Hand-over note: provincial plant protection service, after today's visit

The service equips village teams that spray rice and orchards too wet or too steep for tractors. It buys by tender and wants a battery crop spraying quadcopter. With its sister provinces, plan on 1,500 a year. Bids are scored on price and on repair in the field, so this is a middle-priced product.

What they need:
- 16 L of spray per flight, at 6 L/min or more through the 110-02 flat-fan tips they stock (15 mm flange, caps with 11/16-16 UN thread). No dripping when shut off.
- 8 minutes of hover at full load, with a fifth of the charge left. Full thrust at least 1.8 times the take-off weight.
- It must run on the packs and chargers they own: 14 cells, 51.8 V, 20 Ah, 110 x 173 x 243 mm, 6.8 kg, with a latch pocket in one side and a lead and anti-spark plug on top.
- No more than 27 kg with its pack and an empty tank, so that two people can carry it.
- Packed for the pickup with propellers on: within 1,200 x 700 x 650 mm. Opening, packing, pack changes and taking out the tank for rinsing are done by hand, without tools.
- A filler at least 80 mm clear, for pouring from cans.
- Spray tips at least 100 mm above the ground. It must survive a 3 g landing at full load.
- It holds its height over the crop, warns of obstacles ahead and gives the pilot a picture.
- Sun, 40 °C, crop chemicals, mud and daily hosing. Flight electronics, motor controllers and their plugs to IP67.

Our side: we are a plastics moulder with a metal shop. We cannot run carbon-filled grades, and assembly is manual.

---

**What the brief asks of the structure**

1. **Loads.** I budget 23.8 kg with the pack, so 39.8 kg at take-off and 98 N per rotor in hover. I expect hover near 2,900 rpm and size the parts for 4,200, just over the 4,000 to which the controllers hold it. Thrust grows with speed squared: (4,200/2,900)² = 2.1, or 205 N a rotor. The other hard case is the 3 g landing.

**Rotors that hover long enough**

2. **990 mm propellers.** At about 3.7 N m and 304 rad/s, four rotors take 4.5 kW at the shafts, about 5.2 kW from the pack. Four fifths of 1,036 Wh then last 9.6 minutes. Propellers of 800 mm need about 990/800 times the power, 6.4 kW, and last 7.7 minutes, which misses the target. Larger ones would overlap: the axes stand 996 mm apart fore and aft, which leaves 6 mm between discs in plan.

3. **Direct drive.** A 90 x 20 mm outrunner is rated 4.3 N m lasting and 8 N m peak, against 3.7 in hover and 3.7 x 2.1 = 7.8 at full thrust. At 100 rpm/V and 52 V it has speed to spare. A geared motor would be smaller but adds an oiled box in mud and spray. Two sealed 6001 bearings carry the shaft. A washer and M5 screw under the lower one hold it against 205 N of lift. Vanes in the bell draw air through the windings.

4. **Blades in PA6-GF30.** Carbon-filled nylon would be stiffer, but we cannot mould it. The blades are therefore 5.5 mm thick from 171 to 290 mm radius. Each swings on a bolt for packing. A blade of about 130 g, centred 0.23 m out, pulls about 6 kN at 4,200 rpm. A stamped steel tang in the root takes this to a lined bush: 6,000/(10 x 10.5) = 57 MPa, against 140 allowed. The tang is loaded harder: beside the bush it sees a mean of 6,000/(13 x 1.5) = 308 MPa, with more at the hole's edge, and its fatigue there must be worked out before release.

**Packing four long arms**

5. **Arms fold level, at two heights.** A rotor is 559 mm from its fold. Arms that fold down would strike the ground, since they sit only 336 and 396 mm above it. Folded level at one height, the two arms of a side would collide, because their folds are 274 mm apart. The rear arms are therefore 60 mm higher, and the 40 mm tubes cross with 20 mm between them. The rear nozzle forks swing up 90 degrees to let the front arms pass.

6. **A union nut locks each fold.** At full thrust the fold carries 205 x 0.559 = 115 N m. A latch on one side would hold one direction of bending; a collar holds all. It screws M48 x 2 onto an aluminium fork and pulls the arm's root against the fork's end. It backs off 6.5 turns by hand. Arms are bought carbon tube, 40 x 37 mm: 205 N x 500 mm bends the tube's start to about 61 MPa. The 6061-T6 plug inside sees 42 MPa if it carried all of it.

**A body built round the tank**

7. **The tank drops through the open centre.** Its load then hangs near the middle of the rotors and trim changes little as it empties. A tank slung below would have its filler under the body and come out between the legs. This one lifts straight out against two spring catches. The pack stands behind it in a latched cage; pump and flight electronics in the nose offset part of its weight.

8. **One moulded frame.** At 1,500 a year a PA6-GF30 tub replaces a bolted set of plates and brackets. An open channel twists easily, so lids are welded into the side rails and a cover is bonded under the tail. Each fork sits in a window in a wing. Steel bushes pass its load to both skins: 115 N m over 49 mm is 2.3 kN in each.

9. **Legs.** Two bent hoops of 22 x 1.5 mm aluminium tube. A crossbar braces the front legs and carries both radars. The rear legs have none, so their sockets get a 5 mm flange, three screws and a steel plate inside the frame.

**Spray that doesn't drip**

10. **Eight tips.** A 110-02 tip passes about 0.79 L/min at 3 bar, so eight give 6.3. Four would need about 11 bar. The tips sit in pairs on forks under the arms; a boom across the body would be one more thing to fold. The bought diaphragm pump gives 8 L/min at 5 bar, which is 67 W in the liquid from a 150 W motor. Each nozzle has a bought diaphragm valve that shuts on loss of pressure.

**Keeping water off live metal**

11. **Seal the units, drain the bays.** Sealing the whole body to IP67 would mean sealing four arm entries and two large covers. Instead, controllers are potted, phase plugs are booted, and the bays have gaskets and duckbill drains. Motor leads run through the hollow roots, whose 31 mm bore passes an XT90 plug. Slack for folding lies in the tubes. Hoses run under the arms in rubber bands.

**How the pieces are made**

- Frame, cage, sockets, tees, clips, blades, nozzle forks: moulded PA6-GF30. The frame's wing windows need slides; close holes are drilled or reamed afterwards.
- Nose, rear and chin covers: moulded ASA, for sun. In the first two, 4 mm screw holes and 7 mm recesses allow for unlike shrinkage of cover and frame.
- Tank: rotomoulded HDPE with a 3 mm wall. Its leaning, off-centre filler suits blow moulding badly.
- Hinge forks, roots, collars, tube clamps: sawn from aluminium extrusions, then machined.
- Controller housings, motor bases, bells: die-cast, with bearing and magnet seats bored.
- Hubs: milled 7075-T6. Tangs: stamped. Catches, tray, radar bracket: cut by laser, with bends where needed.
- Bought: pack, motor windings and magnets, controllers, pump, valves, tips, radars, camera, flight electronics.

**Assembly and service**

1. Weld the rail lids; fit inserts, catches, cage, clips and forks. In each fork the pivot's bushes go in before the bolts are tightened.
2. Add lower covers, legs, crossbar, pump, radars and electronics.
3. Build each arm on the bench, complete but for its propeller, then hang it on its pivot bolt.
4. Connect leads, fill the battery terminals' guards with sealant, press in the leads' seals and close the covers.
5. Fit the tank and its plug, the propellers and the pack.

With the covers open and its collar undone, an arm comes off at one pivot bolt, its plugs and its hose. A front arm's power leads must also be drawn out through the side rail, since they plug in at the tail, and so must a rear arm's signal lead, which plugs in at the nose. A propeller comes off at four screws.

**Check against the brief**

- 16 L: to be tested. I estimate 16.6 L to the brim, which is little room for foam.
- 6 L/min: met on the ratings of pump and tips; hose losses to be tested. The service's tips and caps fit: 15 mm flange, 11/16-16 UN thread.
- No dripping: to be tested. Each nozzle has its valve, but the liquid below it may still run out.
- 8 minutes with a fifth left: 9.6 estimated, to be tested.
- Thrust 1.8 times weight: 1.9 estimated, to be tested. The 2.1 at 4,200 rpm would draw about 7.8 x 440 x 4/(0.87 x 52) = 300 A, which is all that the battery socket bears at its peak. The controllers are therefore set to hold the speed to 4,000 rpm: (4,000/2,900)² = 1.9 times, at about 260 A. A low pack that sags to 3.3 V a cell, or 46 V, would raise this to about 295 A, so each controller is also set to draw 70 A at most, 280 in all. That still gives 1.9 x (280/295)^(2/3) = 1.8 times. Air at 40 °C is thinner, though: if the 2,900 rpm holds at 15 °C, 4,000 give only 1.9 x 288/313 = 1.75 times, a miss. A higher speed limit or another propeller must then be worked out, within the same current.
- The service's packs: met in size, with 0.6 mm a side at the cage's floor. That they bear 100 A in hover and 280 A for seconds isn't shown; the service must be asked for their ratings.
- 27 kg: met at 23.8 by the mass budget.
- Packed size: met, about 1,050 x 600 x 561 mm over nozzles, blades and battery lead.
- Work without tools: met for arms, pack and tank, with hand forces to be tested. The tank's hose pushes off by hand, and the level switch's lead has a sealed plug that pulls out of the tank's outlet; wired straight in, it would tie the tank to the frame.
- Filler: met, 96 mm.
- Tips above ground: met, 120 mm in front and 150 behind.
- 3 g landing, strength at 40 °C in damp nylon, and wear from sun, mud and crop chemicals: to be tested.
- Height, obstacles, picture: two radars and a camera are fitted; their range over crops is to be tested.
- IP67: to be tested for the sealed units, the phase plugs, the tank's plug and the battery leads' terminals. Neutral silicone sealant fills the terminals' guards and covers the lugs up to their sleeves. Missed for the other plugs and the two boards, with the terminals' pins under them, which rely on gasketed, drained bays. Sealed plugs have to be found that bear 25 A in hover and 70 A for seconds and still pass the arms' 31 mm bore. The boards must then be potted up round those plugs' sockets. Not shown for the radars, the camera and the satellite antenna, which must be ordered to that rating. Plugs in the bay next to each arm, if there is room, would also quicken repair.
- Repair in the field: to be tested. Propellers unscrew from outside, but legs need the covers open, and an arm takes long because of its leads.
- Price: not costed; parts, moulds and labour at 1,500 a year must be added up before a bid.

Weak spots:

- Glass-filled blades may flutter not far above 4,200 rpm. A guarded spin test of damp blades at 40 °C must find that speed; too near 4,000, and they must be thicker.
- Hand torque of 8 N m gives the collar only about 0.8 kN. At full thrust the butt faces part slightly on one side, and the collar's lip carries at least 2.5 kN; wear there needs a test. They part in hover too: 98 x 0.559 = 55 N m, against 0.8 kN x 22 mm = 18. A catch must keep the collar from shaking loose, and this need is missed: an O-ring only brakes it. To be worked out is a catch that holds the tight collar at whatever angle it stops, frees by hand and clears the folding arm. The grip flutes, 0.6 mm deep, are too shallow for one.
- The frame's twisting mode may be as low as 8 Hz, which the flight controller must tolerate. Tethered flights must show that it does.
- Only the friction of a wave washer holds each folded blade in transport. A holder that goes on by hand has to be added.
- The tank's outlet elbow hangs 60 mm above the ground, lower than the tips. Stones and stubble reach it first, so it needs a guard.
- Pulling the battery plug is the only hard stop. It lies among the propellers, so a guarded switch on the pilot's transmitter stops the controllers directly: the receiver sends them a stop command over the CAN bus, past the flight controller. They obey only that command, so the silence of a lost radio link or a broken bus wire doesn't stop them in flight. Tethered tests must show both.

Not yet in the model that follows, and holding up its release:

- collar catch
- potted boards, and sealed plugs for boards and arms
- holders for the folded blades
- guard for the tank's outlet elbow
- speed limit or propeller that gives 1.8 times the weight at 40 °C

design.py (build123d, millimetres) builds the pieces and their assembly, and ends with product, the parts list, where each made piece names the folder of its shop programs. Its other words: bodies: what moves as one, the first standing still; joins: how the copies of a body hold; joints: a tree, each at 0 in the pose drawn; stops: copies that meet at the end of a range; followers: pushed along until they touch; cables: drawn only; order: each copy with the way it comes from, and how far; show: about six seconds of the product at work; limbs: a latch, tab or flap that bends as part of its piece; carries: the load of its use; yearly: how many are made in a year; spec: the ratings, loads, sizes and flows of such a product; drives: what moves each axis; tools: tool points with their payload; balances: it walks, flies, swims or balances. Part 1 of 4:

FILE: design.py
"""Crop spraying quadcopter, 16 L. The nose points to -x, the right side to +y."""

import math
from functools import cache

from build123d import *


# ---- Arms. Along an arm, x runs outward; the side toward which it folds is +y for the hinge pieces.
ARM_ANGLE = 52  # off the centre line
WING = (160.5, 156)  # where an arm's axis leaves the frame
FRONT_Z, REAR_Z = 336, 396
ARM_REACH = 548  # wing to rotor axis
TUBE_D, TUBE_BORE, TUBE_START, TUBE_PAST = 40, 37, 48, 20
PIVOT, PIVOT_D = (-11, 21), 8
FORK_BOLTS = [(-11, -22), (-26, -22)]  # M5, tightened to 7 N m once the pivot's bushes are in
FORK_PADS, FORK_PAD = [(-21, 0, 11, 31), (-36, 0, -31, -11)], 1.5  # they thicken a wing's skins round the pivot and round the bolts
BUSH_D, BUSH_LONG, PIVOT_BUSH_LONG, BUSH_HEAD, BUSH_TIGHT = 10, 8, 10, (12, 1), 0.03  # headed steel bushes, pressed into both skins: the pivot's dowel the fork, the bolts' are clamped on it
BUSH_SEAT_D = 10.2  # the bolts' bushes have room in the fork, so that the pivot is its only close fit with the frame
FORK_ROOM = 0.2  # to each skin, so that those bushes seat before the nylon meets the fork
FORK_HALF, FORK_GAP, FORK_BACK, FORK_MITRE, FORK_STOCK = 29, 16, 26.5, 18, 25
SPIGOT_D, SPIGOT_PITCH, SPIGOT_RELIEF, SPIGOT_LONG = 48, 2, 3, 14  # thread M48 x 2
ROOT_D, ROOT_SHOULDER, ROOT_PLUG, ROOT_END, THROAT_D, ROOT_RIVET = 44.8, 47, TUBE_BORE - 0.2, 118, 31, 68
BRAKE_X, BRAKE_RING, BRAKE_GROOVE = 39, (41, 2.5), 3.4  # the O-ring that keeps the collar from turning by itself
EYE_R, EYE_CORNER, TONGUE_HALF, TONGUE_FLARE, TONGUE_FILLET = 7.5, 6, 14.15, 10, 1.5
COLLAR_D, COLLAR_LONG, COLLAR_START, COLLAR_FLUTES, COLLAR_STEP = 54, 56, 2, 30, (50, 6)
COLLAR_THREAD, COLLAR_RELIEF, COLLAR_BORE, COLLAR_LIP, COLLAR_SKIRT = 15, 4, 45, (40.4, 3.8), 44.5
BANDS = {-1: (-113, -388), 1: (-147, -388)}  # from the rotor axis, front and rear
HOSE_D, HOSE_Z, BAND_WIDE, BAND_BORE = 8, -27.5, 10, TUBE_D - 1

# ---- Frame. Outlines are the right half, from nose to tail; profiles are (x, z).
WALL, DRAFT, TRUE_Z = 3.5, 0.7, 390
PLAN = [(-334, 54), (-252, 136), (-185, 136), (-136.3, 174), (-126, 171), (-126, 150), (126, 150), (126, 171), (136.3, 174), (185, 136), (248, 136), (298, 86)]
OPENING = [(-138, 90), (-113, 90), (-91.5, 112), (100, 112), (124, 90), (231, 90), (238, 83)]
RIM = [(-345, 307), (-329, 307), (-302, 340), (-190, 362), (-140, 368), (126, 423), (240, 433), (310, 433)]
FRONT_FLOOR, REAR_FLOOR, TAIL_FLOOR, SKIRT_Z, FLOOR = 310.5, 370.5, 415, 298, 4
KEEL = [(-345, SKIRT_Z), (-122, SKIRT_Z), (-84, 335), (110, REAR_FLOOR), (241.1, REAR_FLOOR), (241.6, TAIL_FLOOR), (310, TAIL_FLOOR)]
DECK = [(-345, SKIRT_Z + 3), (-322, SKIRT_Z + 3), (-309, FRONT_FLOOR + FLOOR), (-110, FRONT_FLOOR + FLOOR), (-85.7, 338.3), (112, REAR_FLOOR + FLOOR), (238.3, REAR_FLOOR + FLOOR), (238.8, TAIL_FLOOR + WALL), (310, TAIL_FLOOR + WALL)]
WINDOW_X, WINDOW_Y, WINDOW_HALF, WINDOW_DRAFT, PLATE_HALF = (125, 184.2), 93, 21.6, 0.6, 25.5  # tapered windows for the hinge forks
PAD_HALF = PLATE_HALF + FORK_PAD
BUSH_SEAT, BUSH_TOP = PAD_HALF - BUSH_LONG, PAD_HALF + BUSH_HEAD[1]
CROSS_WALL, CROSS_THICK, SEAL_THICK = (185.5, 109), 4.6, 6  # the wall that shuts a wing off from the bay, and the rubber block in its gap
SILL, BRIDGE_X, BRIDGE_THICK = 7, 180.8, 4  # in a rear wing, a sill under that gap and a rib over it carry the arm's moment on to the bay's wall
BRIDGE = [(91, 420), (91, 427), (94, 427), (97, 440), (112, 440), (131, 420)]  # the rib as (y, z): it clears the cover's gasket and lets the top plate drain
SEAL_LEADS = {-1: [(102, 8, 3), (99, 15, 3), (105, -6, 4)], 1: [(104, 17, 4.5), (104, 11, 4.5), (102, 3, 4.5), (102, -3, 4.5), (105, -10, 4)]}  # y, height above the arm and diameter
RIM_RIBS = [[(-139.5, 91), (-139.6, 118.4), (-127, 141.6), (-127, 150)], [(127, 91), (127, 150)]]  # carry the gaskets over the wings, and the ends of the lids
RAIL_SLOPE = math.degrees(math.atan2(RIM[5][1] - RIM[4][1], RIM[5][0] - RIM[4][0]))
LID_PLAN = [(-138.2, 92.2), (-113.9, 92.2), (-92.4, 114.2), (100.9, 114.2), (124.9, 92.2), (126, 92.2), (126, 147.8), (-125.8, 147.8), (-125.8, 141), (-138.2, 118.6)]  # the right rail's lid
LID_PLAY = 0.45
RIB, RIB_TOP = 2.2, 325
RIBS_X, RIBS_Y = [-276, -244, -212, -180, -148], [-92, -62, -31, 0, 31, 62, 92]
PUMP_SCREWS = [(x, y) for x in (-212, -148) for y in (-62, 0)]
CHIN_SCREWS = [(-276, -62), (-276, 62)]
TAIL_SCREWS = [(260, -84), (260, 84)]
TRAY_SCREWS, TRAY_Z, TRAY_SHEET = [(x, y) for x in (-276, -180) for y in (-31, 31)], 333, 1.5
SIGNAL_BOARD, SIGNAL_SIZE, SIGNAL_PITCH = (-240, 76, 331), (66, 42), (58, 34)
POWER_BOARD, POWER_SIZE, POWER_PITCH, BOARD_CORNER = (268, 0, 424), (50, 112), (38, 102), 2
MOTOR_PLUGS = [(252, -30), (252, 30), (264, -30), (264, 30)]  # in the order of ARMS
TERMINALS, TERMINAL_WIDE, TERMINAL_HIGH, LUG_THICK, LUG_LONG = [(276, 20), (286.5, -10)], 10, 12, 1.6, 22  # for the battery's plus and minus
TERMINAL_PINS, TERMINAL_PIN, GUARD_WIDE, GUARD_HIGH = (7.2, 7.2), 1.7, 13, 18  # pitch and hole of a terminal's four corner pins, and its guard
AUX_PLUG, PUMP_PLUG, DATA_PLUG = (281, 42), (281, -42), (268.5, -51)
PLUG_PITCH, MOTOR_PIN, BATTERY_PIN, PIN_LONG = 10.9, 4.7, 5.5, 3  # XT90 pitch, and the holes in the board
PLUG_PLAN, PLUG_POLES = [(-5.2, -10.5), (5.2, -10.5), (5.2, 7.5), (2.2, 10.5), (-2.2, 10.5), (-5.2, 7.5)], [(0, -PLUG_PITCH / 2), (0, PLUG_PITCH / 2)]  # plus at the square end, minus at the bevelled one
LEAD_WAYS, LEAD_WAY_D = [(-260, 21.5), (-228, 46.5), (-196, 46.5), (-164, 46.5)], 10
AERIAL_WAYS, AERIAL, AERIAL_ALONG, AERIAL_Z, COAX_D = [(-292, -15.5), (-292, 15.5)], (47, 7, 1), 74, 281, 1.8  # two dipoles inside the chin's bevels
BREATHER, BREATHER_D = (-260, -46.5), 20  # in the front deck, in the shelter of the chin
PUMP_WAY, DRAINS, DRAIN_D = (-202, -77), [(-236, 124), (193, 125)], 5
CAGE_SCREWS, CAGE_FLANGE, CAGE_FLANGE_END = [(x, y) for x in (136, 193.5) for y in (-101, 101)], 3.5, 199
CLIP_X, CLIP_RISE, CLIP_PITCH, CLIP_REACH, CLIP_THICK, CLIP_PAD = {-1: -32, 1: 47}, 20, 20, 40, 12, 6.4

# ---- Covers
SKIN, BOSS_LONG = 2.4, 14
COVER_SEAT = 7  # the recess for a screw's head and washer
COVER_HOLE = 4  # screw and washer both have room for the unlike shrinkage of cover and frame
CUP_WALL, CUP_FLOOR = 1.6, 2  # a boss widens into a cup round that recess
GASKET, GASKET_FREE, GASKET_WEB = 2.2, 2.9, 1.2  # height fitted and free, and the web under the cover's edge
GASKET_FOOT, GASKET_LEG = (0.4, 2.6), (0.9, 2.5)  # the foot's edges from the cover's outside, and thickness and height of the legs
NOSE_PLAN = [(-332.6, 53.4), (-251.8, 135.6), (-185.1, 135.8), (-136.4, 174.6), (-125.6, 171.3), (-126.5, 141), (-138.9, 118)]
NOSE_SCREWS = [(-319, 57, 350), (-252, 120, 369), (-150, 129, 401)]  # x, y and the height of the head's seat
NOSE_Y = [0, 14, 36, 68, 86, 105, 130, 155, 182]
NOSE_ROWS = {  # height of the crown at each of NOSE_Y
    -345: [327, 327, 327, 325, 322, 319, 315, 311, 307],
    -319: [355, 355, 355, 351, 346, 341, 335, 329, 323],
    -290: [384, 383, 382, 378, 369, 360, 351, 344, 337],
    -250: [415, 413, 410, 409, 395, 381, 368, 359, 351],
    -200: [446, 443, 438, 440, 424, 405, 387, 375, 365],
    -160: [463, 460, 454, 457, 441, 420, 401, 386, 374],
    -120: [474, 471, 464, 467, 451, 430, 411, 395, 380],
}
REAR_PLAN = [(126, 171.3), (136.4, 174.9), (185.3, 136.9), (248.4, 136.9), (298.9, 86.4)]
BAY_PLAN = [(126, 89.2), (230.6, 89.2), (237.4, 82.4)]
REAR_TOP, NOSE_TRUE, REAR_TRUE = 464, 350, 430  # the outlines are true at these heights
REAR_SLOPES = [((0, 96, 464), (0, 0.28, 1)), ((0, 128, 455), (0, 0.4, 1)), ((262, 0, 464), (0.32, 0, 1)), ((262, 66, 464), (0.22, 0.22, 1))]  # a point and the normal of each facet
REAR_SCREWS = [(135, 138, 446), (227, 96.8, 459), (275, 63, 456)]
SOCKET, SOCKET_PITCH = (215, -124, 440), 24
CHIN_PLAN, CHIN_Z, CHIN_LEAN = [(-328.8, 57.5), (-251.5, 134.8), (-246, 134.8)], 261, 9
CAMERA_Z, CAMERA_PITCH = 274, 72
TAIL_PLAN, TAIL_Z = [(243.5, 136.2), (248.1, 136.2), (298.2, 86.1)], 373
TAIL_KEEL = [(244.5, 122), (246.5, 122), (279, 82)]

# ---- Tank and battery
TANK_WALL, TANK_R, TANK_BLEND, TANK_TOP, TANK_SEAM, TANK_FRONT = 3, 9, 2.5, 506, 5, -98
FILLER, FILLER_TILT = (TANK_SEAM, 81, 548), 8  # middle of the cap's top
NECK_D, NECK_TOP, CAP_D, CAP_HIGH, CAP_THREAD, CAP_PITCH = 102, -24, 114, 22, 106, 3
NECK_STEP, NECK_THREAD, NECK_RIM, CAP_ROOF, CAP_GASKET = -21.5, -17, -5, 3, (92, 105, 2.5)
OUTLET, OUTLET_D, VENT_D = (-20, 0, 123.5), 20, 11
CATCH_Z, CATCH_STRIP, CATCH_WIDE, CATCH_BEND, CATCH_FOOT, CATCH_RIVETS = 362, 0.4, 40, 1.6, 5, (-12, 12)
CATCH_RUNS = [(9, 0), (16, 12), (5, 45), (4.6, -35)]  # length and lean of the foot, the leaf, the nose that holds and the lead-in
BATTERY, BATTERY_AT, CAGE_WALL = (110, 173, 243), (179, 0, 245), 2.6
CAGE_RIBS, CAGE_ROWS, CAGE_MOUTH, CAGE_FLARE = (146, 159, 172, 185), [(256, 284), (290, 318), (324, 352)], 12, 15
LATCH_X, LATCH_ROOT, LATCH_Z, LATCH_TOP, LATCH_WIDE, LATCH_HOOK, LATCH_BITE = 207, 256, 310, 323, 34, 14, 3.2

# ---- Landing gear. A hoop lies in a leaning plane; its corners are (along, up) from the feet.
LEG_D, LEG_WALL, TRACK, LEG_LEAN, LEG_TOE, LEG_RAKE = 22, 1.5, 332, 9.2, 1, {-1: 18, 1: 21}
LEG_BEND = 50  # the tightest that the aluminium tube bears
HOOP = [(-285, 81), (-255, 0), (-141, 0), (-57, 88), (92, 88), (172, 0), (357, 0)]
SOCKET_D, SOCKET_LONG, SOCKET_BOLT, LEG_SHORT, LEG_SCREWS, NUT_SLOT = 28, 56, 42, 4.6, [(-20, -8), (-20, 8)], 7.7
REAR_LEG_SCREWS, REAR_FLANGE, REAR_FLANGE_THICK = [(-14, -10), (-12, 16), (15.5, 16)], (-18.5, 22, -16.5, 23), 5  # from the right rear leg's seat
LEG_PLATE, LEG_PLATE_THICK = [(-19, -16.5), (2, -16.5), (2, -8), (19.5, -8), (19.5, 20), (-19, 20)], 2
BAR_D, BAR_WALL, BAR_Z, BAR_SHORT, TEE_BOLT, TEE_WALL = 18, 1.5, 174, 15, 27, 2.6
RADAR_SHEET, RADAR_BOLT, RADAR_FLOOR = 2, 42, 152
RADAR_SCREWS = [(y, z) for y in (-24, 24) for z in (192, 226)]
GROUND_SCREWS = [(x, y) for x in (30, 54) for y in (-24, 24)]  # behind the bracket's front face

# ---- Motor pod. Heights are above the arm's axis, x from the rotor axis.
CLAMP_D, CLAMP_HALF, POD_HALF, POD_Z, POD_TOP, FOOT_Z = 48, 42, 31, 24, 42, -37
CLAMP_SCREWS, EAR, EAR_Z = (-28, 0, 28), 8, -28
LEAD_X, LEAD_SLOT, LEAD_CORNER = 30, (17, 26), 4  # the way from the controller into the tube, wide enough for an XT90 plug
CLAMP_SLOTS, CLAMP_SLOT, CLAMP_HOLES, CLAMP_RIVETS, CLAMP_SLIT = (-17, 17), (17, 5), (-32, 32), (-7, 7), 3
POD_PLAN = [(-81, 23), (-78, 26), (-42, POD_HALF), (35, POD_HALF), (40, 26)]
POD_SCREWS = [(x, y) for x in (-32, 30) for y in (-27, 27)]
SHIELD_SCREWS = [(-71, -23), (-71, 23)]
POD_PITS, POD_PIT = [(x, y) for x in (-73, -63) for y in (-21, 21)], (3, 1.2)  # blind holes in the housing's top
ESC_SCREWS, ESC_ENDS, ESC_TOP, ESC_SPREADER = [(x, y) for x in (-66, -8) for y in (-14, 14)], (-75, -3.5), 35.5, (-41, 34, 38.3)  # the spreader's middle, size and top
MOTOR_SCREWS = [(x, y) for x in (-16, 16) for y in (-16, 16)]
PHASE_X, PHASE_PLUGS, PHASE_Z, PHASE_LONG = 28, (-7, 0, 7), 28.3, 17
PHASE_PIN, PHASE_BOOT, PHASE_LEAD, PHASE_CIRCLE = (4, 11, 9), (6, 4), 3.5, 2.7  # a contact's size and its length in and out of the controller; its boot's size and depth; the leads in their bush
BELL_D, BELL_Z, BELL_TOP, BELL_GROOVES, BASE_VENTS = 101, 53.5, 82, (73.6, 75.8, 78), 24
GROOVE_WIDE, GROOVE_DEEP, VENT_SLOT = 1.2, 0.6, (35, 46, -1.8, 1.8)
FAN_VANES, FAN_VANE, FAN_CUTTER, FAN_CUT = 12, 2.2, 32, 43  # the outlets between the vanes are cut with a slitting saw, in to that radius
STATOR_D, STATOR_BORE, STATOR_Z, STATOR_HIGH, SLOTS, POLES, YOKE_D = 90, 34, 54, 20, 36, 40, 97
SHAFT_D, BEARING_D, BEARING_WIDE, BEARING_Z = 12, 28, 8, (48, 66)  # bearings 6001
BEARING_SEATS, BEARING_SPRING = (BEARING_D - 0.01, BEARING_D + 0.01), 1.4  # the lower ring is held, K6; the upper one slides, H6, on a wave washer
HUB_SCREWS, BLADE_X, LOBE_R = [(x, y) for x in (-9, 9) for y in (-12, 12)], 33, 16
HUB_Z, HUB_SEAT, PLATE_Z, PLATE_TOP, BOLT_SEAT = 87, 91.5, 103, 111, 108
BLADE_Z, BLADE_ROOT, PROP_ANGLE = 97.25, 10.5, 40
BLADE_ROWS = [  # radius, leading edge (y, z), trailing edge (y, z), thickness: kept up to 12% of the chord toward the tip, so that the blade is stiff in twist and doesn't flutter
    (41, 13, 0, -13, 0, 10.2), (60, 14.5, 1, -19, -2, 8.6), (90, 19, 3, -30, -8.6, 6.6), (126, 24, 6, -41, -12.5, 5.6), (171, 25, 7, -46, -13, 5.5), (230, 25, 7, -38, -7, 5.5),
    (290, 24, 5.5, -30, -4, 5.5), (360, 21, 3.5, -25, -2.5, 5.4), (420, 18.5, 2.4, -21.5, -2, 4.6), (455, 16, 1.8, -18.5, -1.7, 3.4), (478, 12.5, 1.2, -14, -1.2, 2.4), (495, 8.5, 0.8, -9, -0.8, 1.8)]
LAMP_SCREWS = [(-4.5, EAR_Z - 1), (4.5, EAR_Z - 1)]

# ---- Spraying
BOOM_X, SADDLE_DROP, SADDLE_HALF = {-1: 21, 1: -104}, -67, 14  # front and rear, from the rotor axis
SLEEVE_D, SLEEVE_BORE, SLEEVE_FLANGE, SLEEVE_KEY, DETENT_D, BOOM_SWING = 44, TUBE_D + 0.15, (49, 5), (10, 4), 6.5, 90
PLUNGER_D, PLUNGER_LONG, PLUNGER_BALL, PLUNGER_STROKE, PLUNGER_GAP = 12, 22, 8, 2.5, 0.4
BOOM_HALF, FORK_TEE, TEE_SCREW_Z, TEE_SEAT = 7.5, (0, 14.05, -74), -85, 10.5
BOOM_SCREWS, NOZZLE_X, NOZZLE_Z = [(x, y) for x in (-9, 9) for y in (-14, 14)], 107, -108
VALVE_Z, NOZZLE_LONG, NOZZLE_THREAD_LONG, INLET_TAPPED = -29, 58, 9, 17
NOZZLE_THREAD, NOZZLE_PITCH, TIP_FLANGE, TIP_BODY = 17.46, 1.588, (15, 3.5), 12  # 11/16-16 UN, and the standard spray tip with its strainer's flange
PUMP_AT, PORT_Y, LINE_X, LINE_Z, SIDE_TEE = (-180, -31, 260), 22, -226, 252, 93


# ---- Helpers
def tan(degrees):
    return math.tan(math.radians(degrees))


def polar(radius, degrees):
    return radius * math.cos(math.radians(degrees)), radius * math.sin(math.radians(degrees))


def both(half):
    """A whole outline from its right half."""
    return [*half, *((x, -y) for x, y in reversed(half))]


def pairs(points):
    """Each point and its mirror image on the left."""
    return [(p[0], side * p[1], *p[2:]) for p in points for side in (-1, 1)]


def rect(x0, x1, y0, y1):
    return [(x0, y0), (x1, y0), (x1, y1), (x0, y1)]


def grid(pitch, centre=(0, 0)):
    return [(centre[0] + i * pitch[0] / 2, centre[1] + j * pitch[1] / 2) for i in (-1, 1) for j in (-1, 1)]


def inset(points, by):
    """The outline moved inward, with sharp corners."""
    ring = [Vector(p) for p in points]
    turn = math.copysign(1, sum(a.cross(b).Z for a, b in zip(ring, ring[1:] + ring[:1])))
    inward = [Vector(0, 0, turn).cross(b - a).normalized() for a, b in zip(ring, ring[1:] + ring[:1])]
    moved = [p + (m + n) * (by / (1 + m.dot(n))) for p, m, n in zip(ring, inward[-1:] + inward, inward)]
    return [(p.X, p.Y) for p in moved]


def outline(points, plane=Plane.XY):
    return Face(Wire.make_polygon([plane.from_local_coords(p) for p in points]))


def skinned(lower, upper):
    """The solid with flat faces between two rings of corners."""
    sides = [outline([lower[k - 1], lower[k], upper[k], upper[k - 1]]) for k in range(len(lower))]
    return Solid(Shell([outline(lower), outline(upper), *sides])).fix()


def prism(points, z0, z1, draft=0.0, at=None, plane=Plane.XY):
    """An outline, true at the height at, whose walls lean in by the draft as z rises."""
    at = z0 if at is None else at
    return skinned(*([tuple(plane.from_local_coords((*p, z))) for p in inset(points, (z - at) * tan(draft))] for z in (z0, z1)))


def across(profile, half=400):
    """A side profile, drawn right across."""
    return prism(profile, -half, half, plane=Plane.XZ)


def above(profile, lift=0.0):
    return across([*((x, z + lift) for x, z in profile), (profile[-1][0], 700), (profile[0][0], 700)])


def height(profile, x):
    (x0, z0), (x1, z1) = next(pair for pair in zip(profile, profile[1:]) if x <= pair[1][0])
    return z0 + (z1 - z0) * (x - x0) / (x1 - x0)


def rod(d, start, end, d_end=None):
    """A cylinder or cone between two points."""
    way = Vector(end) - Vector(start)
    plane = Plane(origin=start, z_dir=way)
    return Solid.make_cone(d / 2, d_end / 2, way.length, plane) if d_end and d_end != d else Solid.make_cylinder(d / 2, way.length, plane)


def post(at, root, tip, d, draft=DRAFT):
    """An upright boss or core pin, d across at its tip."""
    return rod(d + 2 * abs(tip - root) * tan(draft), (*at[:2], root), (*at[:2], tip), d)


def pin(at, z0, z1, d):
    return post(at, z0, z1, d, 0)


def rib(start, end, root, tip, thick=RIB):
    """An upright drafted rib between two points."""
    a, b = Vector(*start[:2]), Vector(*end[:2])
    side = Vector(0, 0, 1).cross(b - a).normalized() * (thick / 2)
    return prism([(p.X, p.Y) for p in (a - side, b - side, b + side, a + side)], min(root, tip), max(root, tip), math.copysign(0.6, tip - root), at=tip)


def faceted(facets, by=0.0):
    """The convex solid behind a list of (point, outward normal), each moved in by so much."""
    solid = Solid.make_box(1200, 1200, 1200, Plane(origin=(-600, -600, -300)))
    for point, normal in facets:
        way = Vector(normal).normalized()
        solid = solid.split(Plane(origin=Vector(point) - way * by, z_dir=way), Keep.BOTTOM)
    return solid


def mirrored(facets):
    return [((p[0], side * p[1], p[2]), (n[0], side * n[1], n[2])) for p, n in facets for side in ((1, -1) if n[1] else (1,))]


def about_z(profile):
    """Half a section (radius, z), to revolve."""
    return outline(profile, Plane.XZ)


def facing(point, way):
    """A place whose z axis points the given way."""
    return Plane(origin=point, z_dir=way).location


# ---- Places of the four arms: front left, front right, rear left, rear right
ARMS = [(-1, -1), (-1, 1), (1, -1), (1, 1)]


def arm_z(end):
    return FRONT_Z if end < 0 else REAR_Z


def arm_place(end, side):
    return Pos(end * WING[0], side * WING[1], arm_z(end)) * Rot(0, 0, side * (90 - end * (90 - ARM_ANGLE)))


def hinge_place(end, side):
    return arm_place(end, side) * Rot(0 if end == side else 180, 0, 0)


def hinge_point(end, side, point):
    return tuple((hinge_place(end, side) * Pos(*point)).position)


def hoop_place(side):
    return Pos(0, side * TRACK / 2, LEG_D / 2) * Rot(0, 0, side * LEG_TOE) * Rot(side * LEG_LEAN, 0, 0)


def leg_point(end, z):
    """The point of the front or rear leg at a height above ground, in the hoop's plane."""
    knee, up = HOOP[0 if end < 0 else -1], (z - LEG_D / 2) / math.cos(math.radians(LEG_LEAN))
    return knee[0] - end * (up - knee[1]) * tan(LEG_RAKE[end]), up


def leg_place(end, side, z):
    """At that point, with z up the leg."""
    along, up = leg_point(end, z)
    return hoop_place(side) * Pos(along, 0, up) * Rot(0, -end * LEG_RAKE[end], 0)


def floor_z(end):
    return FRONT_FLOOR if end < 0 else REAR_FLOOR


def seat_place(end, side):
    """Level, under the frame where a leg meets it; x points the way the leg is raked."""
    return Pos(leg_place(end, side, floor_z(end)).position) * Rot(0, 0, side * LEG_TOE + (180 if end < 0 else 0))


def clip_place(end, side):
    """On the side rail, level with the folded arm: x outward, y toward the screws."""
    y = PLAN[5][1] - (TRUE_Z - arm_z(end)) * tan(DRAFT)
    out = Vector(0, side, -tan(DRAFT)).normalized()
    return Plane(origin=(CLIP_X[end], side * y, arm_z(end) + CLIP_REACH * tan(DRAFT)), x_dir=out, z_dir=(-end * side, 0, 0)).location


# ---- Frame
def frame_room():
    """The inside of the frame's tub."""
    tub = prism(inset(both(PLAN), WALL), 290, 450, -DRAFT, TRUE_Z) & above(DECK)
    return tub - prism(inset(both(OPENING), -WALL), 280, 460, DRAFT, TRUE_Z)


def fork_window(end, side, reach=190):
    """The tapered room for a hinge fork, open to the side."""
    plane = Plane(origin=(0, 0, arm_z(end)), x_dir=(1, 0, 0), z_dir=(0, side, 0))
    return prism(rect(*sorted(end * x for x in WINDOW_X), -WINDOW_HALF, WINDOW_HALF), WINDOW_Y, reach, -WINDOW_DRAFT, plane=plane)


def ridge(points, root, tip, thick):
    """An upright drafted rib along a line with corners."""
    ways = [(Vector(b) - Vector(a)).normalized() for a, b in zip(points, points[1:])]
    sides = [Vector(0, 0, 1).cross(m + n) * (thick / 2 / (1 + m.dot(n))) for m, n in zip(ways[:1] + ways, ways + ways[-1:])]
    left, right = ([tuple(Vector(p) + side * k)[:2] for p, side in zip(points, sides)] for k in (1, -1))
    return prism(left + right[::-1], root, tip, 0.6, tip)


def cover_posts():
    return [(x, y, seat - BOSS_LONG) for x, y, seat in pairs(NOSE_SCREWS + REAR_SCREWS)]


def frame_bushes():
    return [hinge_point(*arm, point) for arm in ARMS for point in (PIVOT, *FORK_BOLTS)]


def gap_ribs(side):
    """The sill under the gap in a rear wing's cross wall, and the rib that bridges it on the top plate."""
    run = lambda x, root, tip, thick: rib((x, side * BRIDGE[0][0]), (x, side * BRIDGE[-1][0]), root, tip, thick)
    sill = run(CROSS_WALL[0], REAR_FLOOR + 2, REAR_Z + PLATE_HALF, CROSS_THICK).split(Plane.XY.offset(REAR_Z - WINDOW_HALF + SILL), Keep.BOTTOM)
    outline = prism([(side * y, z) for y, z in BRIDGE], *WINDOW_X, plane=Plane.YZ)
    return [sill, run(BRIDGE_X, BRIDGE[0][1], max(z for _, z in BRIDGE), BRIDGE_THICK) & outline]


def fork_pads(end, side):
    """Over a wing's top plate, clear of the cover's gasket, and under its floor."""
    z, plans = arm_z(end), [[hinge_point(end, side, p)[:2] for p in rect(*limits)] for limits in FORK_PADS]
    upper, lower = prism(inset(both(PLAN), 2.8), z, z + 40, 1, z + PLATE_HALF), prism(inset(both(PLAN), 0.8), z - 40, z, -DRAFT, TRUE_Z)
    return [*(prism(plan, z + PLATE_HALF - 1, z + PAD_HALF, 3, z + PAD_HALF) & upper for plan in plans), *(prism(plan, z - PAD_HALF, z - PLATE_HALF + 1, -3) & lower for plan in plans)]


def leg_screws(end, side):
    """In the plane of a leg's seat."""
    return LEG_SCREWS if end < 0 else [(x, side * y) for x, y in REAR_LEG_SCREWS]


def frame_leg_screws():
    return [tuple((seat_place(*arm) * Pos(*point)).position) for arm in ARMS for point in leg_screws(*arm)]


def deck_ways():
    """Place and size of the holes for leads and for the breather."""
    return [*((p, LEAD_WAY_D) for p in (*LEAD_WAYS, *AERIAL_WAYS, PUMP_WAY)), (BREATHER, BREATHER_D)]


def drains():
    return [(x, y, floor_z(x)) for x, y in pairs(DRAINS)]


def catch_place(side):
    """On the rail's inner wall, between a tank catch's rivets: x up the wall, z toward the tank."""
    y = OPENING[2][1] + (TRUE_Z - CATCH_Z) * tan(DRAFT)
    return Plane(origin=(TANK_SEAM, side * y, CATCH_Z), x_dir=(0, -side * tan(DRAFT), 1), z_dir=(0, -side, -tan(DRAFT))).location


def catch_rivets():
    return [catch_place(side) * Pos(0, y, 0) for side in (-1, 1) for y in CATCH_RIVETS]


def lid_place(side):
    """In the middle of a lid's thickness; the left lid is the right one turned over."""
    return Pos(0, 0, height(RIM, 0)) * Rot(0, -RAIL_SLOPE, 0) * Pos(0, 0, -WALL / 2) * Rot(0 if side > 0 else 180, 0, 0)


def lid_rebates(grow=0.0):
    """The steps in the rails' walls on which the lids lie."""
    over_seat = lid_place(1) * prism(rect(-200, 200, -200, 200), -WALL / 2 - grow, 10)
    return [prism(inset([(x, side * y) for x, y in LID_PLAN], -LID_PLAY - grow), 350, 440, -DRAFT, TRUE_Z) & over_seat for side in (-1, 1)]


def clip_screws():
    return [clip_place(*arm) * Pos(0, CLIP_RISE, k * CLIP_PITCH / 2) * Rot(0, 90, 0) for arm in ARMS for k in (-1, 1)]


@cache
def frame_moulding():
    """The frame as it leaves the mould: a tub with an open centre, ribbed decks and four wing boxes. Its inside is"""
    inner = prism(inset(both(PLAN), 1.5), 290, 450, -DRAFT, TRUE_Z) - prism(inset(both(OPENING), -1.5), 280, 460, DRAFT, TRUE_Z)
    with BuildPart() as frame:
        add(prism(both(PLAN), SKIRT_Z, 440, -DRAFT, TRUE_Z) & above(KEEL))
        add(above(RIM), mode=Mode.SUBTRACT)
        add(prism(both(OPENING), 280, 460, DRAFT, TRUE_Z), mode=Mode.SUBTRACT)
        add(frame_room(), mode=Mode.SUBTRACT)
        skirt = prism(inset(both(PLAN), 4), 280, 320, DRAFT, FRONT_FLOOR) & across([(-333, 286), (-307.5, FRONT_FLOOR), (-100, FRONT_FLOOR), (-100, 286)])
        add(skirt - prism(inset(both(OPENING), -4), 270, 330, -DRAFT, FRONT_FLOOR), mode=Mode.SUBTRACT)
        # rib grids over and under the front deck
        lines = [((x, RIBS_Y[0]), (x, RIBS_Y[-1])) for x in RIBS_X] + [((-300 + abs(y) / 4, y), (-141, y)) for y in RIBS_Y[1:-1]] + [((RIBS_X[0], y), (RIBS_X[2], y)) for y in (RIBS_Y[0], RIBS_Y[-1])]
        extras = [rib(a, b, FRONT_FLOOR + 2, tip) & inner for a, b in lines for tip in (RIB_TOP, SKIRT_Z)]
        # wing boxes: a top plate on a cross wall and, in front, an inner wall; a rib on the plate carries the cover's gasket
        for end, side in ARMS:
            z, xs = arm_z(end), lambda *values: sorted(end * v for v in values)
            plate = rect(*xs(WINDOW_X[0] + 0.3, 183.5), *sorted((side * (WINDOW_Y - 0.8), side * 180)))
            extras.append(prism(plate, z + WINDOW_HALF - 0.6, z + PLATE_HALF, 1, z + PLATE_HALF) & inner)
            extras.append(rib((end * CROSS_WALL[0], side * CROSS_WALL[1]), (end * CROSS_WALL[0], side * 140), z - PLATE_HALF + 2, z + PLATE_HALF, CROSS_THICK) & inner)
            run = [(x, side * y) for x, y in RIM_RIBS[end > 0]]
            extras.append((ridge(run, z + PLATE_HALF - 1, z + 40, 4.6) & prism(rect(*xs(WINDOW_X[0] + 0.3, 150), -160, 160), z, z + 41, 1, z + PLATE_HALF) & inner) - above(RIM))
            extras += fork_pads(end, side)
            if end < 0:
                extras.append(rib((-190, side * RIBS_Y[-1]), (-137, side * RIBS_Y[-1]), FRONT_FLOOR + 2, z + PLATE_HALF, 2.6) & inner)
            else:
                extras += gap_ribs(side)
        # posts for the cover screws: an insert's hole above, and a core below the tall ones
        holes = []
        for x, y, top in cover_posts():
            on_wing = abs(x) < WINDOW_X[1]
            root = arm_z(x) + PLATE_HALF - 1 if on_wing else height(DECK, x) - 2
            extras.append(post((x, y), root, top, 8) if on_wing else post((x, y), root - 6, top, 8.6) & above(DECK, -2))
            holes.append(pin((x, y), top - 7, top, 4))
            if on_wing:
                holes.append(post((x, y), top - 6, root, 3.3, 0.6))
            elif top - root > 22:
                holes.append(post((x, y), 290, top - 9, 4.6, 0.6))
        x, y, _ = REAR_SCREWS[1]
        extras += [rib((x, side * (OPENING[-2][1] + 1.5)), (x, side * y), REAR_FLOOR + 2, height(RIM, x) - 2, 9.4) & inner for side in (-1, 1)]
        # pads for the clips' inserts
        for x, y, z in (place.position for place in clip_screws()):
            extras.append(rib((x, y), (x, y - math.copysign(CLIP_PAD, y)), 330, z + 5, 9.4) & inner & above(DECK, -1))
        # bosses for thread-forming screws: the pilot hole runs from the seat
        seats = [(p, FRONT_FLOOR + 2, TRAY_Z, 2.4, 20) for p in TRAY_SCREWS] + [(p, FRONT_FLOOR + 2, SIGNAL_BOARD[2], 2.4, 18) for p in grid(SIGNAL_PITCH, SIGNAL_BOARD)]
        seats += [(p, TAIL_FLOOR + 2, POWER_BOARD[2], 2.4, 9.5) for p in grid(POWER_PITCH, POWER_BOARD)] + [(p, FRONT_FLOOR + 2, SKIRT_Z, 3.4, 13) for p in PUMP_SCREWS + CHIN_SCREWS]
        add(extras + [post(p, root, tip, 4 + pilot * 1.3) for p, root, tip, pilot, _ in seats] + [post(p, TAIL_FLOOR + 2, TAIL_FLOOR + 12, 8.4) for p in TAIL_SCREWS])
        holes += [pin(p, tip, tip + math.copysign(deep, root - tip), pilot) for p, root, tip, pilot, deep in seats] + [pin(p, TAIL_FLOOR, TAIL_FLOOR + 12, 3.4) for p in TAIL_SCREWS]
        # screw holes and drains in the floors, and ways for the breather and for the leads of camera, radars, aerials and pump
        holes += [pin(p, p[2] - 1, p[2] + 5, 4.5) for p in frame_leg_screws()] + [post(p, FRONT_FLOOR + 6, FRONT_FLOOR - 1, d, 2) for p, d in deck_ways()]
        holes += [pin(p, p[2] - 1, p[2] + 5, DRAIN_D) for p in drains()]
        # grooves that thin the step under the tail where the bay's bevels run into it
        holes += [post((KEEL[-2][0], side * (OPENING[-1][1] + 2.5)), REAR_FLOOR - 1, TAIL_FLOOR, 3, 0.6) for side in (-1, 1)]
        add(holes + lid_rebates() + [fork_window(*arm) for arm in ARMS], mode=Mode.SUBTRACT)
    return frame.part


@cache
def make_frame():
    with BuildPart() as frame:
        add(frame_moulding())
        drilled = [pin(p, p[2] - PAD_HALF - 0.5, p[2] + PAD_HALF + 0.5, BUSH_D) for p in frame_bushes()]
        drilled += [pin(p, REAR_FLOOR - 1, REAR_FLOOR + 5, 4.5) for p in CAGE_SCREWS] + [place * pin((0, 0), -CLIP_PAD - 1, 1, 5) for place in clip_screws()]
        add(drilled + [place * pin((0, 0), -WALL - 1, 1, 3.3) for place in catch_rivets()], mode=Mode.SUBTRACT)
    return frame.part


def make_rail_lid():
    """Welded into the top of a side rail, it closes the channel into a box, which carries the twist between front and rear arms"""
    with BuildPart() as lid:
        with BuildSketch():
            Polygon(*((x / math.cos(math.radians(RAIL_SLOPE)), y) for x, y in LID_PLAN), align=None)
        extrude(amount=WALL / 2, both=True)
    return lid.part


# ---- Covers
def crown_rows(sink):
    """The nose cover's crown as rows of points, moved in by sink along its normal."""
    xs, ys = list(NOSE_ROWS), [-y for y in NOSE_Y[:0:-1]] + NOSE_Y
    net = [[Vector(x, y, z) for y, z in zip(ys, NOSE_ROWS[x][:0:-1] + NOSE_ROWS[x])] for x in xs]
    slope = lambda run, k, axis: (run[min(k + 1, len(run) - 1)].Z - run[max(k - 1, 0)].Z) / (axis(run[min(k + 1, len(run) - 1)]) - axis(run[max(k - 1, 0)]))
    steep = lambda i, j: math.hypot(1, slope([row[j] for row in net], i, lambda p: p.X), slope(net[i], j, lambda p: p.Y))
    return [[p - Vector(0, 0, sink * steep(i, j)) for j, p in enumerate(row)] for i, row in enumerate(net)]


def nose_shape(sink):
    """The nose cover as a solid that reaches down past its rim."""
    sections = []
    for row in crown_rows(sink):
        a, b = row[0], row[-1]
        corners = [b, Vector(b.X, b.Y, 280), Vector(a.X, a.Y, 280), a]
        sections.append(Wire([Edge.make_spline(row, parameters=[p.Y for p in row]), *(Edge.make_line(p, q) for p, q in zip(corners, corners[1:]))]))
    return Solid.make_loft(sections) & prism(inset(both(NOSE_PLAN), sink), 290, 490, 1, NOSE_TRUE)


def screw_bosses(screws):
    return [post(p, p[2], p[2] - BOSS_LONG, 7.6) + post(p, p[2] + 12, p[2] - CUP_FLOOR, COVER_SEAT + 2 * CUP_WALL) for p in pairs(screws)]


def screw_seats(screws):
    return [post(p, p[2] + 16, p[2], COVER_SEAT, 1) for p in pairs(screws)]


def screw_holes(screws):
    return [post(p, p[2] - BOSS_LONG - 1, p[2] + 1, COVER_HOLE, 0.6) for p in pairs(screws)]


@cache
def make_nose_cover():
    with BuildPart() as cover:
        add(nose_shape(0) & above(RIM, GASKET))
        add(nose_shape(SKIN), mode=Mode.SUBTRACT)
        add([boss & nose_shape(SKIN / 2) for boss in screw_bosses(NOSE_SCREWS)])
        add(screw_seats(NOSE_SCREWS) + screw_holes(NOSE_SCREWS), mode=Mode.SUBTRACT)
    return cover.part


def rear_outline():
    """The U round the battery bay."""
    return both(REAR_PLAN) + both(BAY_PLAN)[::-1]


def socket_well(grow=0.0):
    x, y, z = SOCKET
    return prism(inset(rect(x - 19, x + 19, y - 30, y + 17), -grow), z - grow, z + 40, -1, z)


def rear_shape(sink):
    roof = faceted([((0, 0, REAR_TOP), (0, 0, 1)), *mirrored(REAR_SLOPES)], sink)
    return (prism(inset(rear_outline(), sink), 410, 470, 1, REAR_TRUE) & roof) - socket_well(sink)


def socket_screws():
    return [(SOCKET[0] + k * SOCKET_PITCH / 2, SOCKET[1] + 4) for k in (-1, 1)]


@cache
def make_rear_cover():
    with BuildPart() as cover:
        add(rear_shape(0) & above(RIM, GASKET))
        add(rear_shape(SKIN), mode=Mode.SUBTRACT)
        add([boss & rear_shape(SKIN / 2) for boss in screw_bosses(REAR_SCREWS)])
        add(screw_seats(REAR_SCREWS) + screw_holes(REAR_SCREWS), mode=Mode.SUBTRACT)
        x, y, z = SOCKET
        add([pin(p, z - 4, z + 1, 3.4) for p in socket_screws()] + [prism(rect(x - 8, x + 8, y - 5, y + 13), z - 4, z + 1, -2)], mode=Mode.SUBTRACT)
    return cover.part


def rim_gasket(points, true_z):
    """A silicone channel that grips the cover's edge and stays on it; its foot is squeezed on the frame's rim"""
    band = lambda outer, inner: prism(inset(points, outer), 300, 440, 1, true_z) - prism(inset(points, inner), 290, 450, 1, true_z)
    layer = lambda low, high: above(RIM, low) - above(RIM, high)
    leg, high = GASKET_LEG
    with BuildPart() as gasket:
        add([band(-leg, SKIN + leg) & layer(GASKET - GASKET_WEB, GASKET + high), band(*GASKET_FOOT) & layer(GASKET - GASKET_FREE, GASKET)])
        add(band(0.08, SKIN - 0.08) & above(RIM, GASKET), mode=Mode.SUBTRACT)
    return gasket.part


def make_nose_gasket():
    return rim_gasket(both(NOSE_PLAN), NOSE_TRUE)


def make_rear_gasket():
    return rim_gasket(rear_outline(), REAR_TRUE)


def seal_plan(end):
    """As (y, height above the arm): a tenth wider than the gap beside the cross wall."""
    foot = -WINDOW_HALF - 0.3 + (SILL if end > 0 else 0)
    return [(WINDOW_Y, foot), (CROSS_WALL[1] + 0.3, foot), (CROSS_WALL[1] + 0.8, PLATE_HALF), (WINDOW_Y - 0.6, PLATE_HALF)]


def lead_seal(end):
    """Keeps the wet wing from the dry bay."""
    with BuildPart() as seal:
        with BuildSketch():
            Polygon(*seal_plan(end), align=None)
            for y, z, d in SEAL_LEADS[end]:
                with Locations((y, z)):
                    Circle(d / 2, mode=Mode.SUBTRACT)
        extrude(amount=SEAL_THICK)
    return seal.part


def make_front_lead_seal():
    return lead_seal(-1)


def make_rear_lead_seal():
    return lead_seal(1)


def screw_well(at, floor, seat, grow=0.0):
    """The outside (grown) or the inside of a well in which a screw's head lies."""
    return post(at, floor - (0 if grow else 1), seat - (0 if grow else SKIN), 9 + 2 * grow, 1)

def chin_room(sink):
    sides = [((*a, SKIRT_Z), (a[1] - b[1], b[0] - a[0], -tan(CHIN_LEAN) * math.dist(a, b))) for a, b in zip(CHIN_PLAN, CHIN_PLAN[1:])]
    ends = [((*CHIN_PLAN[0], SKIRT_Z), (-1, 0, -tan(CHIN_LEAN))), ((*CHIN_PLAN[-1], SKIRT_Z), (1, 0, -tan(1))), ((0, 0, CHIN_Z), (0, 0, -1))]
    return faceted([*mirrored(sides), *ends, ((0, 0, SKIRT_Z + 2 * sink), (0, 0, 1))], sink)


def camera_place():
    """On the chin's front face: z out of it, y up."""
    x = CHIN_PLAN[0][0] + (SKIRT_Z - CAMERA_Z) * tan(CHIN_LEAN)
    return Plane(origin=(x, 0, CAMERA_Z), x_dir=(0, -1, 0), z_dir=(-1, 0, -tan(CHIN_LEAN))).location


def aerial_place(side):
    """Inside a bevel of the chin, outboard of the tank's belly: z into the chin, x along the wall toward the tail."""
    a, b = (Vector(x, side * y, SKIRT_Z) for x, y in CHIN_PLAN[:2])
    along = (b - a).normalized()
    level = along.cross(Vector(0, 0, side))
    inward = (level + Vector(0, 0, tan(CHIN_LEAN))).normalized()
    return Plane(origin=a + along * AERIAL_ALONG + (level * tan(CHIN_LEAN) - Vector(0, 0, 1)) * (SKIRT_Z - AERIAL_Z) + inward * SKIN, x_dir=along, z_dir=inward).location


def camera_window(reach=-340):
    return prism(rect(-29, 29, CAMERA_Z - 8, CAMERA_Z + 12), reach, -318, 1, -318, Plane.YZ)


@cache
def chin_moulding():
    with BuildPart() as chin:
        add(chin_room(0))
        add(chin_room(SKIN), mode=Mode.SUBTRACT)
        add([screw_well(p, CHIN_Z, SKIRT_Z, 2) for p in CHIN_SCREWS])
        add([screw_well(p, CHIN_Z, SKIRT_Z) for p in CHIN_SCREWS] + [pin(p, SKIRT_Z - 4, SKIRT_Z, 4.5) for p in CHIN_SCREWS] + [camera_window()], mode=Mode.SUBTRACT)
    return chin.part


def camera_screws():
    return [camera_place() * Pos(k * CAMERA_PITCH / 2, 0, -SKIN) * Rot(180, 0, 0) for k in (-1, 1)]


def make_chin_cover():
    with BuildPart() as chin:
        add(chin_moulding())
        add([place * pin((0, 0), -4, 1, 3.4) for place in camera_screws()], mode=Mode.SUBTRACT)
    return chin.part


def tail_room(sink):
    top, keel = both(TAIL_PLAN), both(TAIL_KEEL)
    sides = []
    for a, b, c in zip(top, top[1:] + top[:1], keel):
        along, down = Vector(b[0] - a[0], b[1] - a[1]), Vector(*c, TAIL_Z) - Vector(*a, TAIL_FLOOR)
        sides.append(((*a, TAIL_FLOOR), tuple(along.cross(down))))
    return faceted([*sides, ((0, 0, TAIL_Z), (0, 0, -1)), ((0, 0, TAIL_FLOOR + 2 * sink), (0, 0, 1))], sink)


def make_tail_cover():
    """Bonded and screwed under the tail's floor, it makes a closed box between the two rear wings"""
    with BuildPart() as tail:
        add(tail_room(0))
        add(tail_room(SKIN), mode=Mode.SUBTRACT)
        add([screw_well(p, TAIL_Z, TAIL_FLOOR, 2) for p in TAIL_SCREWS])
        add([screw_well(p, TAIL_Z, TAIL_FLOOR) for p in TAIL_SCREWS] + [pin(p, TAIL_FLOOR - 4, TAIL_FLOOR, 4.5) for p in TAIL_SCREWS], mode=Mode.SUBTRACT)
    return tail.part


# ---- Tank. It is built about its filler's axis.
FILLER_PLACE = Pos(FILLER) * Rot(-FILLER_TILT, 0, 0)
LEAN = tan(1)
SHOULDER = ((RIM[4][0], 0, RIM[4][1]), (RIM[5][1] - RIM[4][1], 0, RIM[4][0] - RIM[5][0]))
TANK_HEAD = [
    SHOULDER, ((TANK_FRONT + TANK_R, 0, height(RIM, TANK_FRONT + TANK_R)), (-LEAN, 0, -1)), ((-137, 0, 400), (-1, 0, 0)), ((121, 0, 400), (1, 0, 0)),
    ((TANK_SEAM, 0, TANK_TOP + 1), (-LEAN, 0, 1)), ((TANK_SEAM, 0, TANK_TOP + 1), (LEAN, 0, 1)), ((-102, 0, 505), (-0.85, 0, 1)), ((77, 0, 506), (0.7, 0, 1)),
    ((TANK_FRONT, 161, 400), (0.05, 1, 0)), ((-133, 122, 400), (-1.1, 1, 0)), ((77, 152, 400), (0.72, 1, 0)),
    ((TANK_SEAM, 88, 507), (-LEAN, 0.9, 1)), ((TANK_SEAM, 88, 507), (LEAN, 0.9, 1)), ((-102, 88, 504), (-0.8, 0.75, 1)), ((77, 88, 505), (0.68, 0.6, 1)),
]
TANK_PLUG = [((TANK_FRONT, 0, 0), (-1, 0, 0)), ((97, 0, 0), (1, 0, 0)), ((TANK_FRONT, 109.5, 0), (LEAN, 1, 0)), ((0, 0, 430), (0, 0, 1)), ((0, 110, 358), (0.19, 0.8, -1)), ((0, 0, 325), (0.19, 0, -1))]
TANK_BAND = [((TANK_FRONT + 3, 0, 0), (-1, 0, 0)), ((TANK_FRONT, 94, 0), (LEAN, 1, 0)), ((0, 0, 425), (0, 0, 1)), ((0, 0, 240), (LEAN, 0, -1)), ((55, 0, 240), (2, 0, -1)), ((90, 0, 0), (1, 0, 0))]
TANK_BELLY = [
    ((TANK_FRONT + 6, 0, 0), (-1, 0, 0)), ((118, 0, 0), (1, 0, 0)), ((TANK_FRONT, 90, 0), (LEAN, 1, 0)), ((0, 0, 440), (0, 0, 1)),
    (OUTLET, (2 * LEAN, 0, -1)), ((50, 0, 126), (0.55, 0, -1)), ((-20, 30, 123.5), (2 * LEAN, 0.14, -1)),
]
TANK_GRIP = [((-104, 0, 500), (1, 0, -0.25)), ((-104, 0, 484), (0.2, 0, -1)), ((-104, 48, 490), (0.35, 1, -0.3)), ((-200, 0, 0), (-1, 0, 0)), ((0, 0, 540), (0, 0, 1))]
TANK_NOTCH = [  # the groove in the right flank into which a catch springs
    ((TANK_SEAM, 107.7, 382.5), (-LEAN, -1, -1)), ((TANK_SEAM, 104.6, 386), (-LEAN, -1, 0)), ((TANK_SEAM, 107.7, 390.5), (-LEAN, -1, 0.8)), ((TANK_SEAM - 28, 107.7, 386), (-1, -1, 0)),
    ((0, 112, 0), (0, 1, 0)), ((110, 0, 0), (1, 0, 0))]
TANK_FLUTE = [((0, 90.6, 0), (-LEAN, -1, 0)), ((-12, 90.6, 0), (-0.6, -1, 0)), ((12, 90.4, 0), (0.6, -1, 0)), ((0, 90.6, 330), (0, -1, 1)), ((0, 100, 0), (0, 1, 0)), ((0, 0, 225), (0, 0, -1))]


def rounded(facets, radius, sink):
    """A faceted body with round edges, or what lies a wall's thickness inside it."""
    return offset(faceted(facets, radius), radius - sink, kind=Kind.ARC).solid()


def creases(solid):
    """The edges at which two faces meet at an angle."""
    normals = {}
    for face in solid.faces():
        for edge in face.edges():
            normals.setdefault(edge, []).append(face.normal_at(edge @ 0.5))
    return [edge for edge, found in normals.items() if found[0].get_angle(found[-1]) > 2]


@cache
def tank_shape(sink):
    """The tank's outside, or its inside. So that it leaves its mould, its front overhang is level below"""
    lumps = [rounded(mirrored(facets), TANK_R, sink) for facets in (TANK_HEAD, TANK_PLUG, TANK_BAND, TANK_BELLY)]
    body = lumps[0].fuse(*lumps[1:])
    body = (FILLER_PLACE.inverse() * body.fillet(TANK_BLEND + sink, creases(body))).fuse(pin((0, 0), -110, NECK_TOP + 40 * (sink > 0), NECK_D - 2 * sink))
    if sink:
        body = body.fillet(sink, [edge for edge in creases(body) if (edge @ 0.5).Z < NECK_TOP])
    grooves = [rounded(facets, 1.2, -sink) for facets in (TANK_NOTCH, TANK_FLUTE)]
    return body.cut(*(FILLER_PLACE.inverse() * hollow for hollow in (rounded(mirrored(TANK_GRIP), 6, -sink), *grooves, *(groove.mirror(Plane.XZ) for groove in grooves))))


def outlet_place():
    return facing(OUTLET, (2 * LEAN, 0, -1))


@cache
def make_tank():
    outside, inside = tank_shape(0), tank_shape(TANK_WALL)
    with BuildPart() as tank:
        add(outside)
        add(inside, mode=Mode.SUBTRACT)
        add(FILLER_PLACE.inverse() * outlet_place() * pin((0, 0), -5, 1, OUTLET_D), mode=Mode.SUBTRACT)
    return tank.part


def make_tank_catch():
    """A leaf spring whose nose springs into the tank's groove; the two hold the tank down with about 130 N"""
    corners = [Vector(-CATCH_FOOT, 0, CATCH_STRIP / 2)]
    for long, lean in CATCH_RUNS:
        corners.append(corners[-1] + Vector(long, 0, 0).rotate(Axis.Y, -lean))
    with BuildPart() as catch:
        with BuildLine() as line:
            FilletPolyline(*corners, radius=CATCH_BEND + CATCH_STRIP / 2)
        with BuildSketch(Plane.YZ.offset(corners[0].X)):
            with Locations((0, CATCH_STRIP / 2)):
                Rectangle(CATCH_WIDE, CATCH_STRIP)
        sweep(path=line.wire())
        add([pin((0, y), -1, 1, 3.3) for y in CATCH_RIVETS], mode=Mode.SUBTRACT)
    return catch.part


def make_filler_neck():
    """The threaded ring that is welded onto the tank's neck."""
    r = CAP_THREAD / 2
    with BuildPart() as neck:
        revolve(about_z([(49, NECK_TOP), (NECK_D / 2, NECK_TOP), (NECK_D / 2 + 0.2, NECK_TOP - 11), (54.6, NECK_TOP - 11), (54.4, NECK_STEP), (r - 2, NECK_STEP), (r - 2, NECK_THREAD),
                         (r, NECK_THREAD), (r, NECK_RIM - 1), (r - 1, NECK_RIM), (48.7, NECK_RIM)]), Axis.Z)
    return neck.part


def make_tank_cap():
    """Twelve flats and four lugs to grip it by. Thread M106 x 3; the hole in the middle takes the breather."""
    r, mouth, vent = CAP_D / 2, 1 - CAP_HIGH, VENT_D / 2
    with BuildPart() as cap:
        revolve(about_z([(vent, 0), (r - 3, 0), (r - 0.6, -2.4), (r - 0.3, mouth), (CAP_THREAD / 2, mouth), (CAP_THREAD / 2, -CAP_ROOF), (vent, -CAP_ROOF)]), Axis.Z)
        add(prism([polar(r + 0.6, 30 * k) for k in range(12)], mouth, 1, 1), mode=Mode.INTERSECT)
        revolve(about_z([(27, -1), (27, 0), (27.4, 1), (29.6, 1), (30, 0), (30, -1)]), Axis.Z)
        for ring in (12, 49):
            revolve(about_z([(ring - 0.7, 0), (ring - 0.4, -0.6), (ring + 0.4, -0.6), (ring + 0.7, 0)]), Axis.Z, mode=Mode.SUBTRACT)
        with PolarLocations(0, 4, 45):
            add(prism([(36, -1), (54, -1), (53.5, 6), (49, 6)], -2, 2, plane=Plane.XZ) & prism(rect(30, 56, -2, 2), -1, 7, 2))
    return cap.part


def make_cap_gasket():
    inside, outside, thick = CAP_GASKET
    with BuildPart() as gasket:
        with BuildSketch():
            Circle(outside / 2)
            Circle(inside / 2, mode=Mode.SUBTRACT)
        extrude(amount=thick)
    return gasket.part


def cage_room(grow=0.0, front=110):
    """The inside, with two lips on the battery's bevelled front corners, or (grown) the outside. Its mouth flares past the walls of the frame's bay."""
    (x, _, floor), (long, wide, _) = BATTERY_AT, BATTERY
    half, lip, top = wide / 2 + 0.6 + grow, x - long / 2 + 6.75, REAR_FLOOR + (0 if grow else 1)
    plan = both([*([(front, half)] if grow else [(front, half - 8), (lip - 8, half - 8), (lip, half)]), (x + long / 2 + 0.6 + grow, half)])
    knee = REAR_FLOOR - CAGE_MOUTH
    return prism(plan, floor - grow, knee, -0.6, floor) + prism(inset(plan, (floor - knee) * tan(0.6)), knee, top, -CAGE_FLARE)


def cage_side(z):
    """How far the inside of a side wall is from the middle."""
    return BATTERY[1] / 2 + 0.6 + (z - BATTERY_AT[2]) * tan(0.6)


def sideways(x0, x1, z0, z1, side, y0, y1, draft=0.0):
    """A box that reaches out to one side, and widens by the draft."""
    return prism(rect(*sorted((-side * x0, -side * x1)), z0, z1), y0, y1, -draft, plane=Plane(origin=(0, 0, 0), x_dir=(-side, 0, 0), z_dir=(0, side, 0)))


def cage_windows(side):
    return [sideways(a + 1.6, b - 1.6, *row, side, BATTERY[1] / 2, 120, 0.6) for a, b in zip(CAGE_RIBS, CAGE_RIBS[1:]) for row in CAGE_ROWS]


def cage_back():
    """The open middle of the rear wall."""
    return prism(rect(230, 250, -68, 68), BATTERY_AT[2] + 12, REAR_FLOOR + 1, -1)


def latch_window():
    """The slot between the latch's two legs, through which a slide forms the underside of its hook."""
    return sideways(LATCH_X - LATCH_HOOK / 2, LATCH_X + LATCH_HOOK / 2, BATTERY_AT[2], LATCH_Z, -1, BATTERY[1] / 2 - LATCH_BITE - 0.5, 120, 0.6)


def make_battery_cage():
    """A latticed basket, open in front and behind, that hangs under the battery bay. A tongue in its left wall hooks into the battery; a thumb on its ledge frees it"""
    floor, front = BATTERY_AT[2], BATTERY_AT[0] - BATTERY[0] / 2
    left, right, wall, tip = LATCH_X - LATCH_WIDE / 2, LATCH_X + LATCH_WIDE / 2, cage_side(LATCH_TOP) + 1, BATTERY[1] / 2 - LATCH_BITE
    with BuildPart() as cage:
        add(cage_room(CAGE_WALL, front + 2))
        add(prism(rect(front + 3, CAGE_FLANGE_END, -107, 107), REAR_FLOOR - CAGE_FLANGE, REAR_FLOOR, -1, REAR_FLOOR))
        for side in (-1, 1):
            add([prism(rect(x - 1, x + 1, *sorted((side * 88.5, side * 93))), floor - CAGE_WALL, REAR_FLOOR - 2, -0.6) for x in CAGE_RIBS])
        add([prism(rect(236, 239.5, y - 1, y + 1), floor - CAGE_WALL, REAR_FLOOR, -0.6) for y in (-76, 76)])
        add([cage_room(), cage_back(), *cage_windows(-1), *cage_windows(1)], mode=Mode.SUBTRACT)
        add([prism(rect(145, 213, y - 26, y + 26), floor - 4, floor + 1, -2) for y in (-36, 36)], mode=Mode.SUBTRACT)
        add([pin(p, REAR_FLOOR - 4, REAR_FLOOR, 4.5) for p in CAGE_SCREWS], mode=Mode.SUBTRACT)
        # the latch
        add(sideways(left - 1.5, right + 1.5, LATCH_ROOT, LATCH_TOP + 1.5, -1, 85, 92) - sideways(left, right, LATCH_ROOT, LATCH_TOP, -1, 80, 95), mode=Mode.SUBTRACT)
        add(prism([(-wall, LATCH_Z - 1), (-tip, LATCH_Z - 1), (-tip - 0.05, LATCH_Z + 1), (-wall, LATCH_TOP)], LATCH_X - LATCH_HOOK / 2, LATCH_X + LATCH_HOOK / 2, plane=Plane.YZ)
            & prism(rect(LATCH_X - LATCH_HOOK / 2, LATCH_X + LATCH_HOOK / 2, -95, -80), LATCH_Z - 1, LATCH_TOP, 1))
        add(sideways(left + 1, right - 1, LATCH_TOP - 3.5, LATCH_TOP - 0.5, -1, wall, wall + 12, -1))
        add(latch_window(), mode=Mode.SUBTRACT)
    return cage.part


# ---- Landing gear
def hoop_path():
    """Corners of a hoop's centre line, from the front leg's top to the rear leg's."""
    return [leg_point(-1, FRONT_FLOOR - LEG_SHORT), *HOOP, leg_point(1, REAR_FLOOR - LEG_SHORT)]
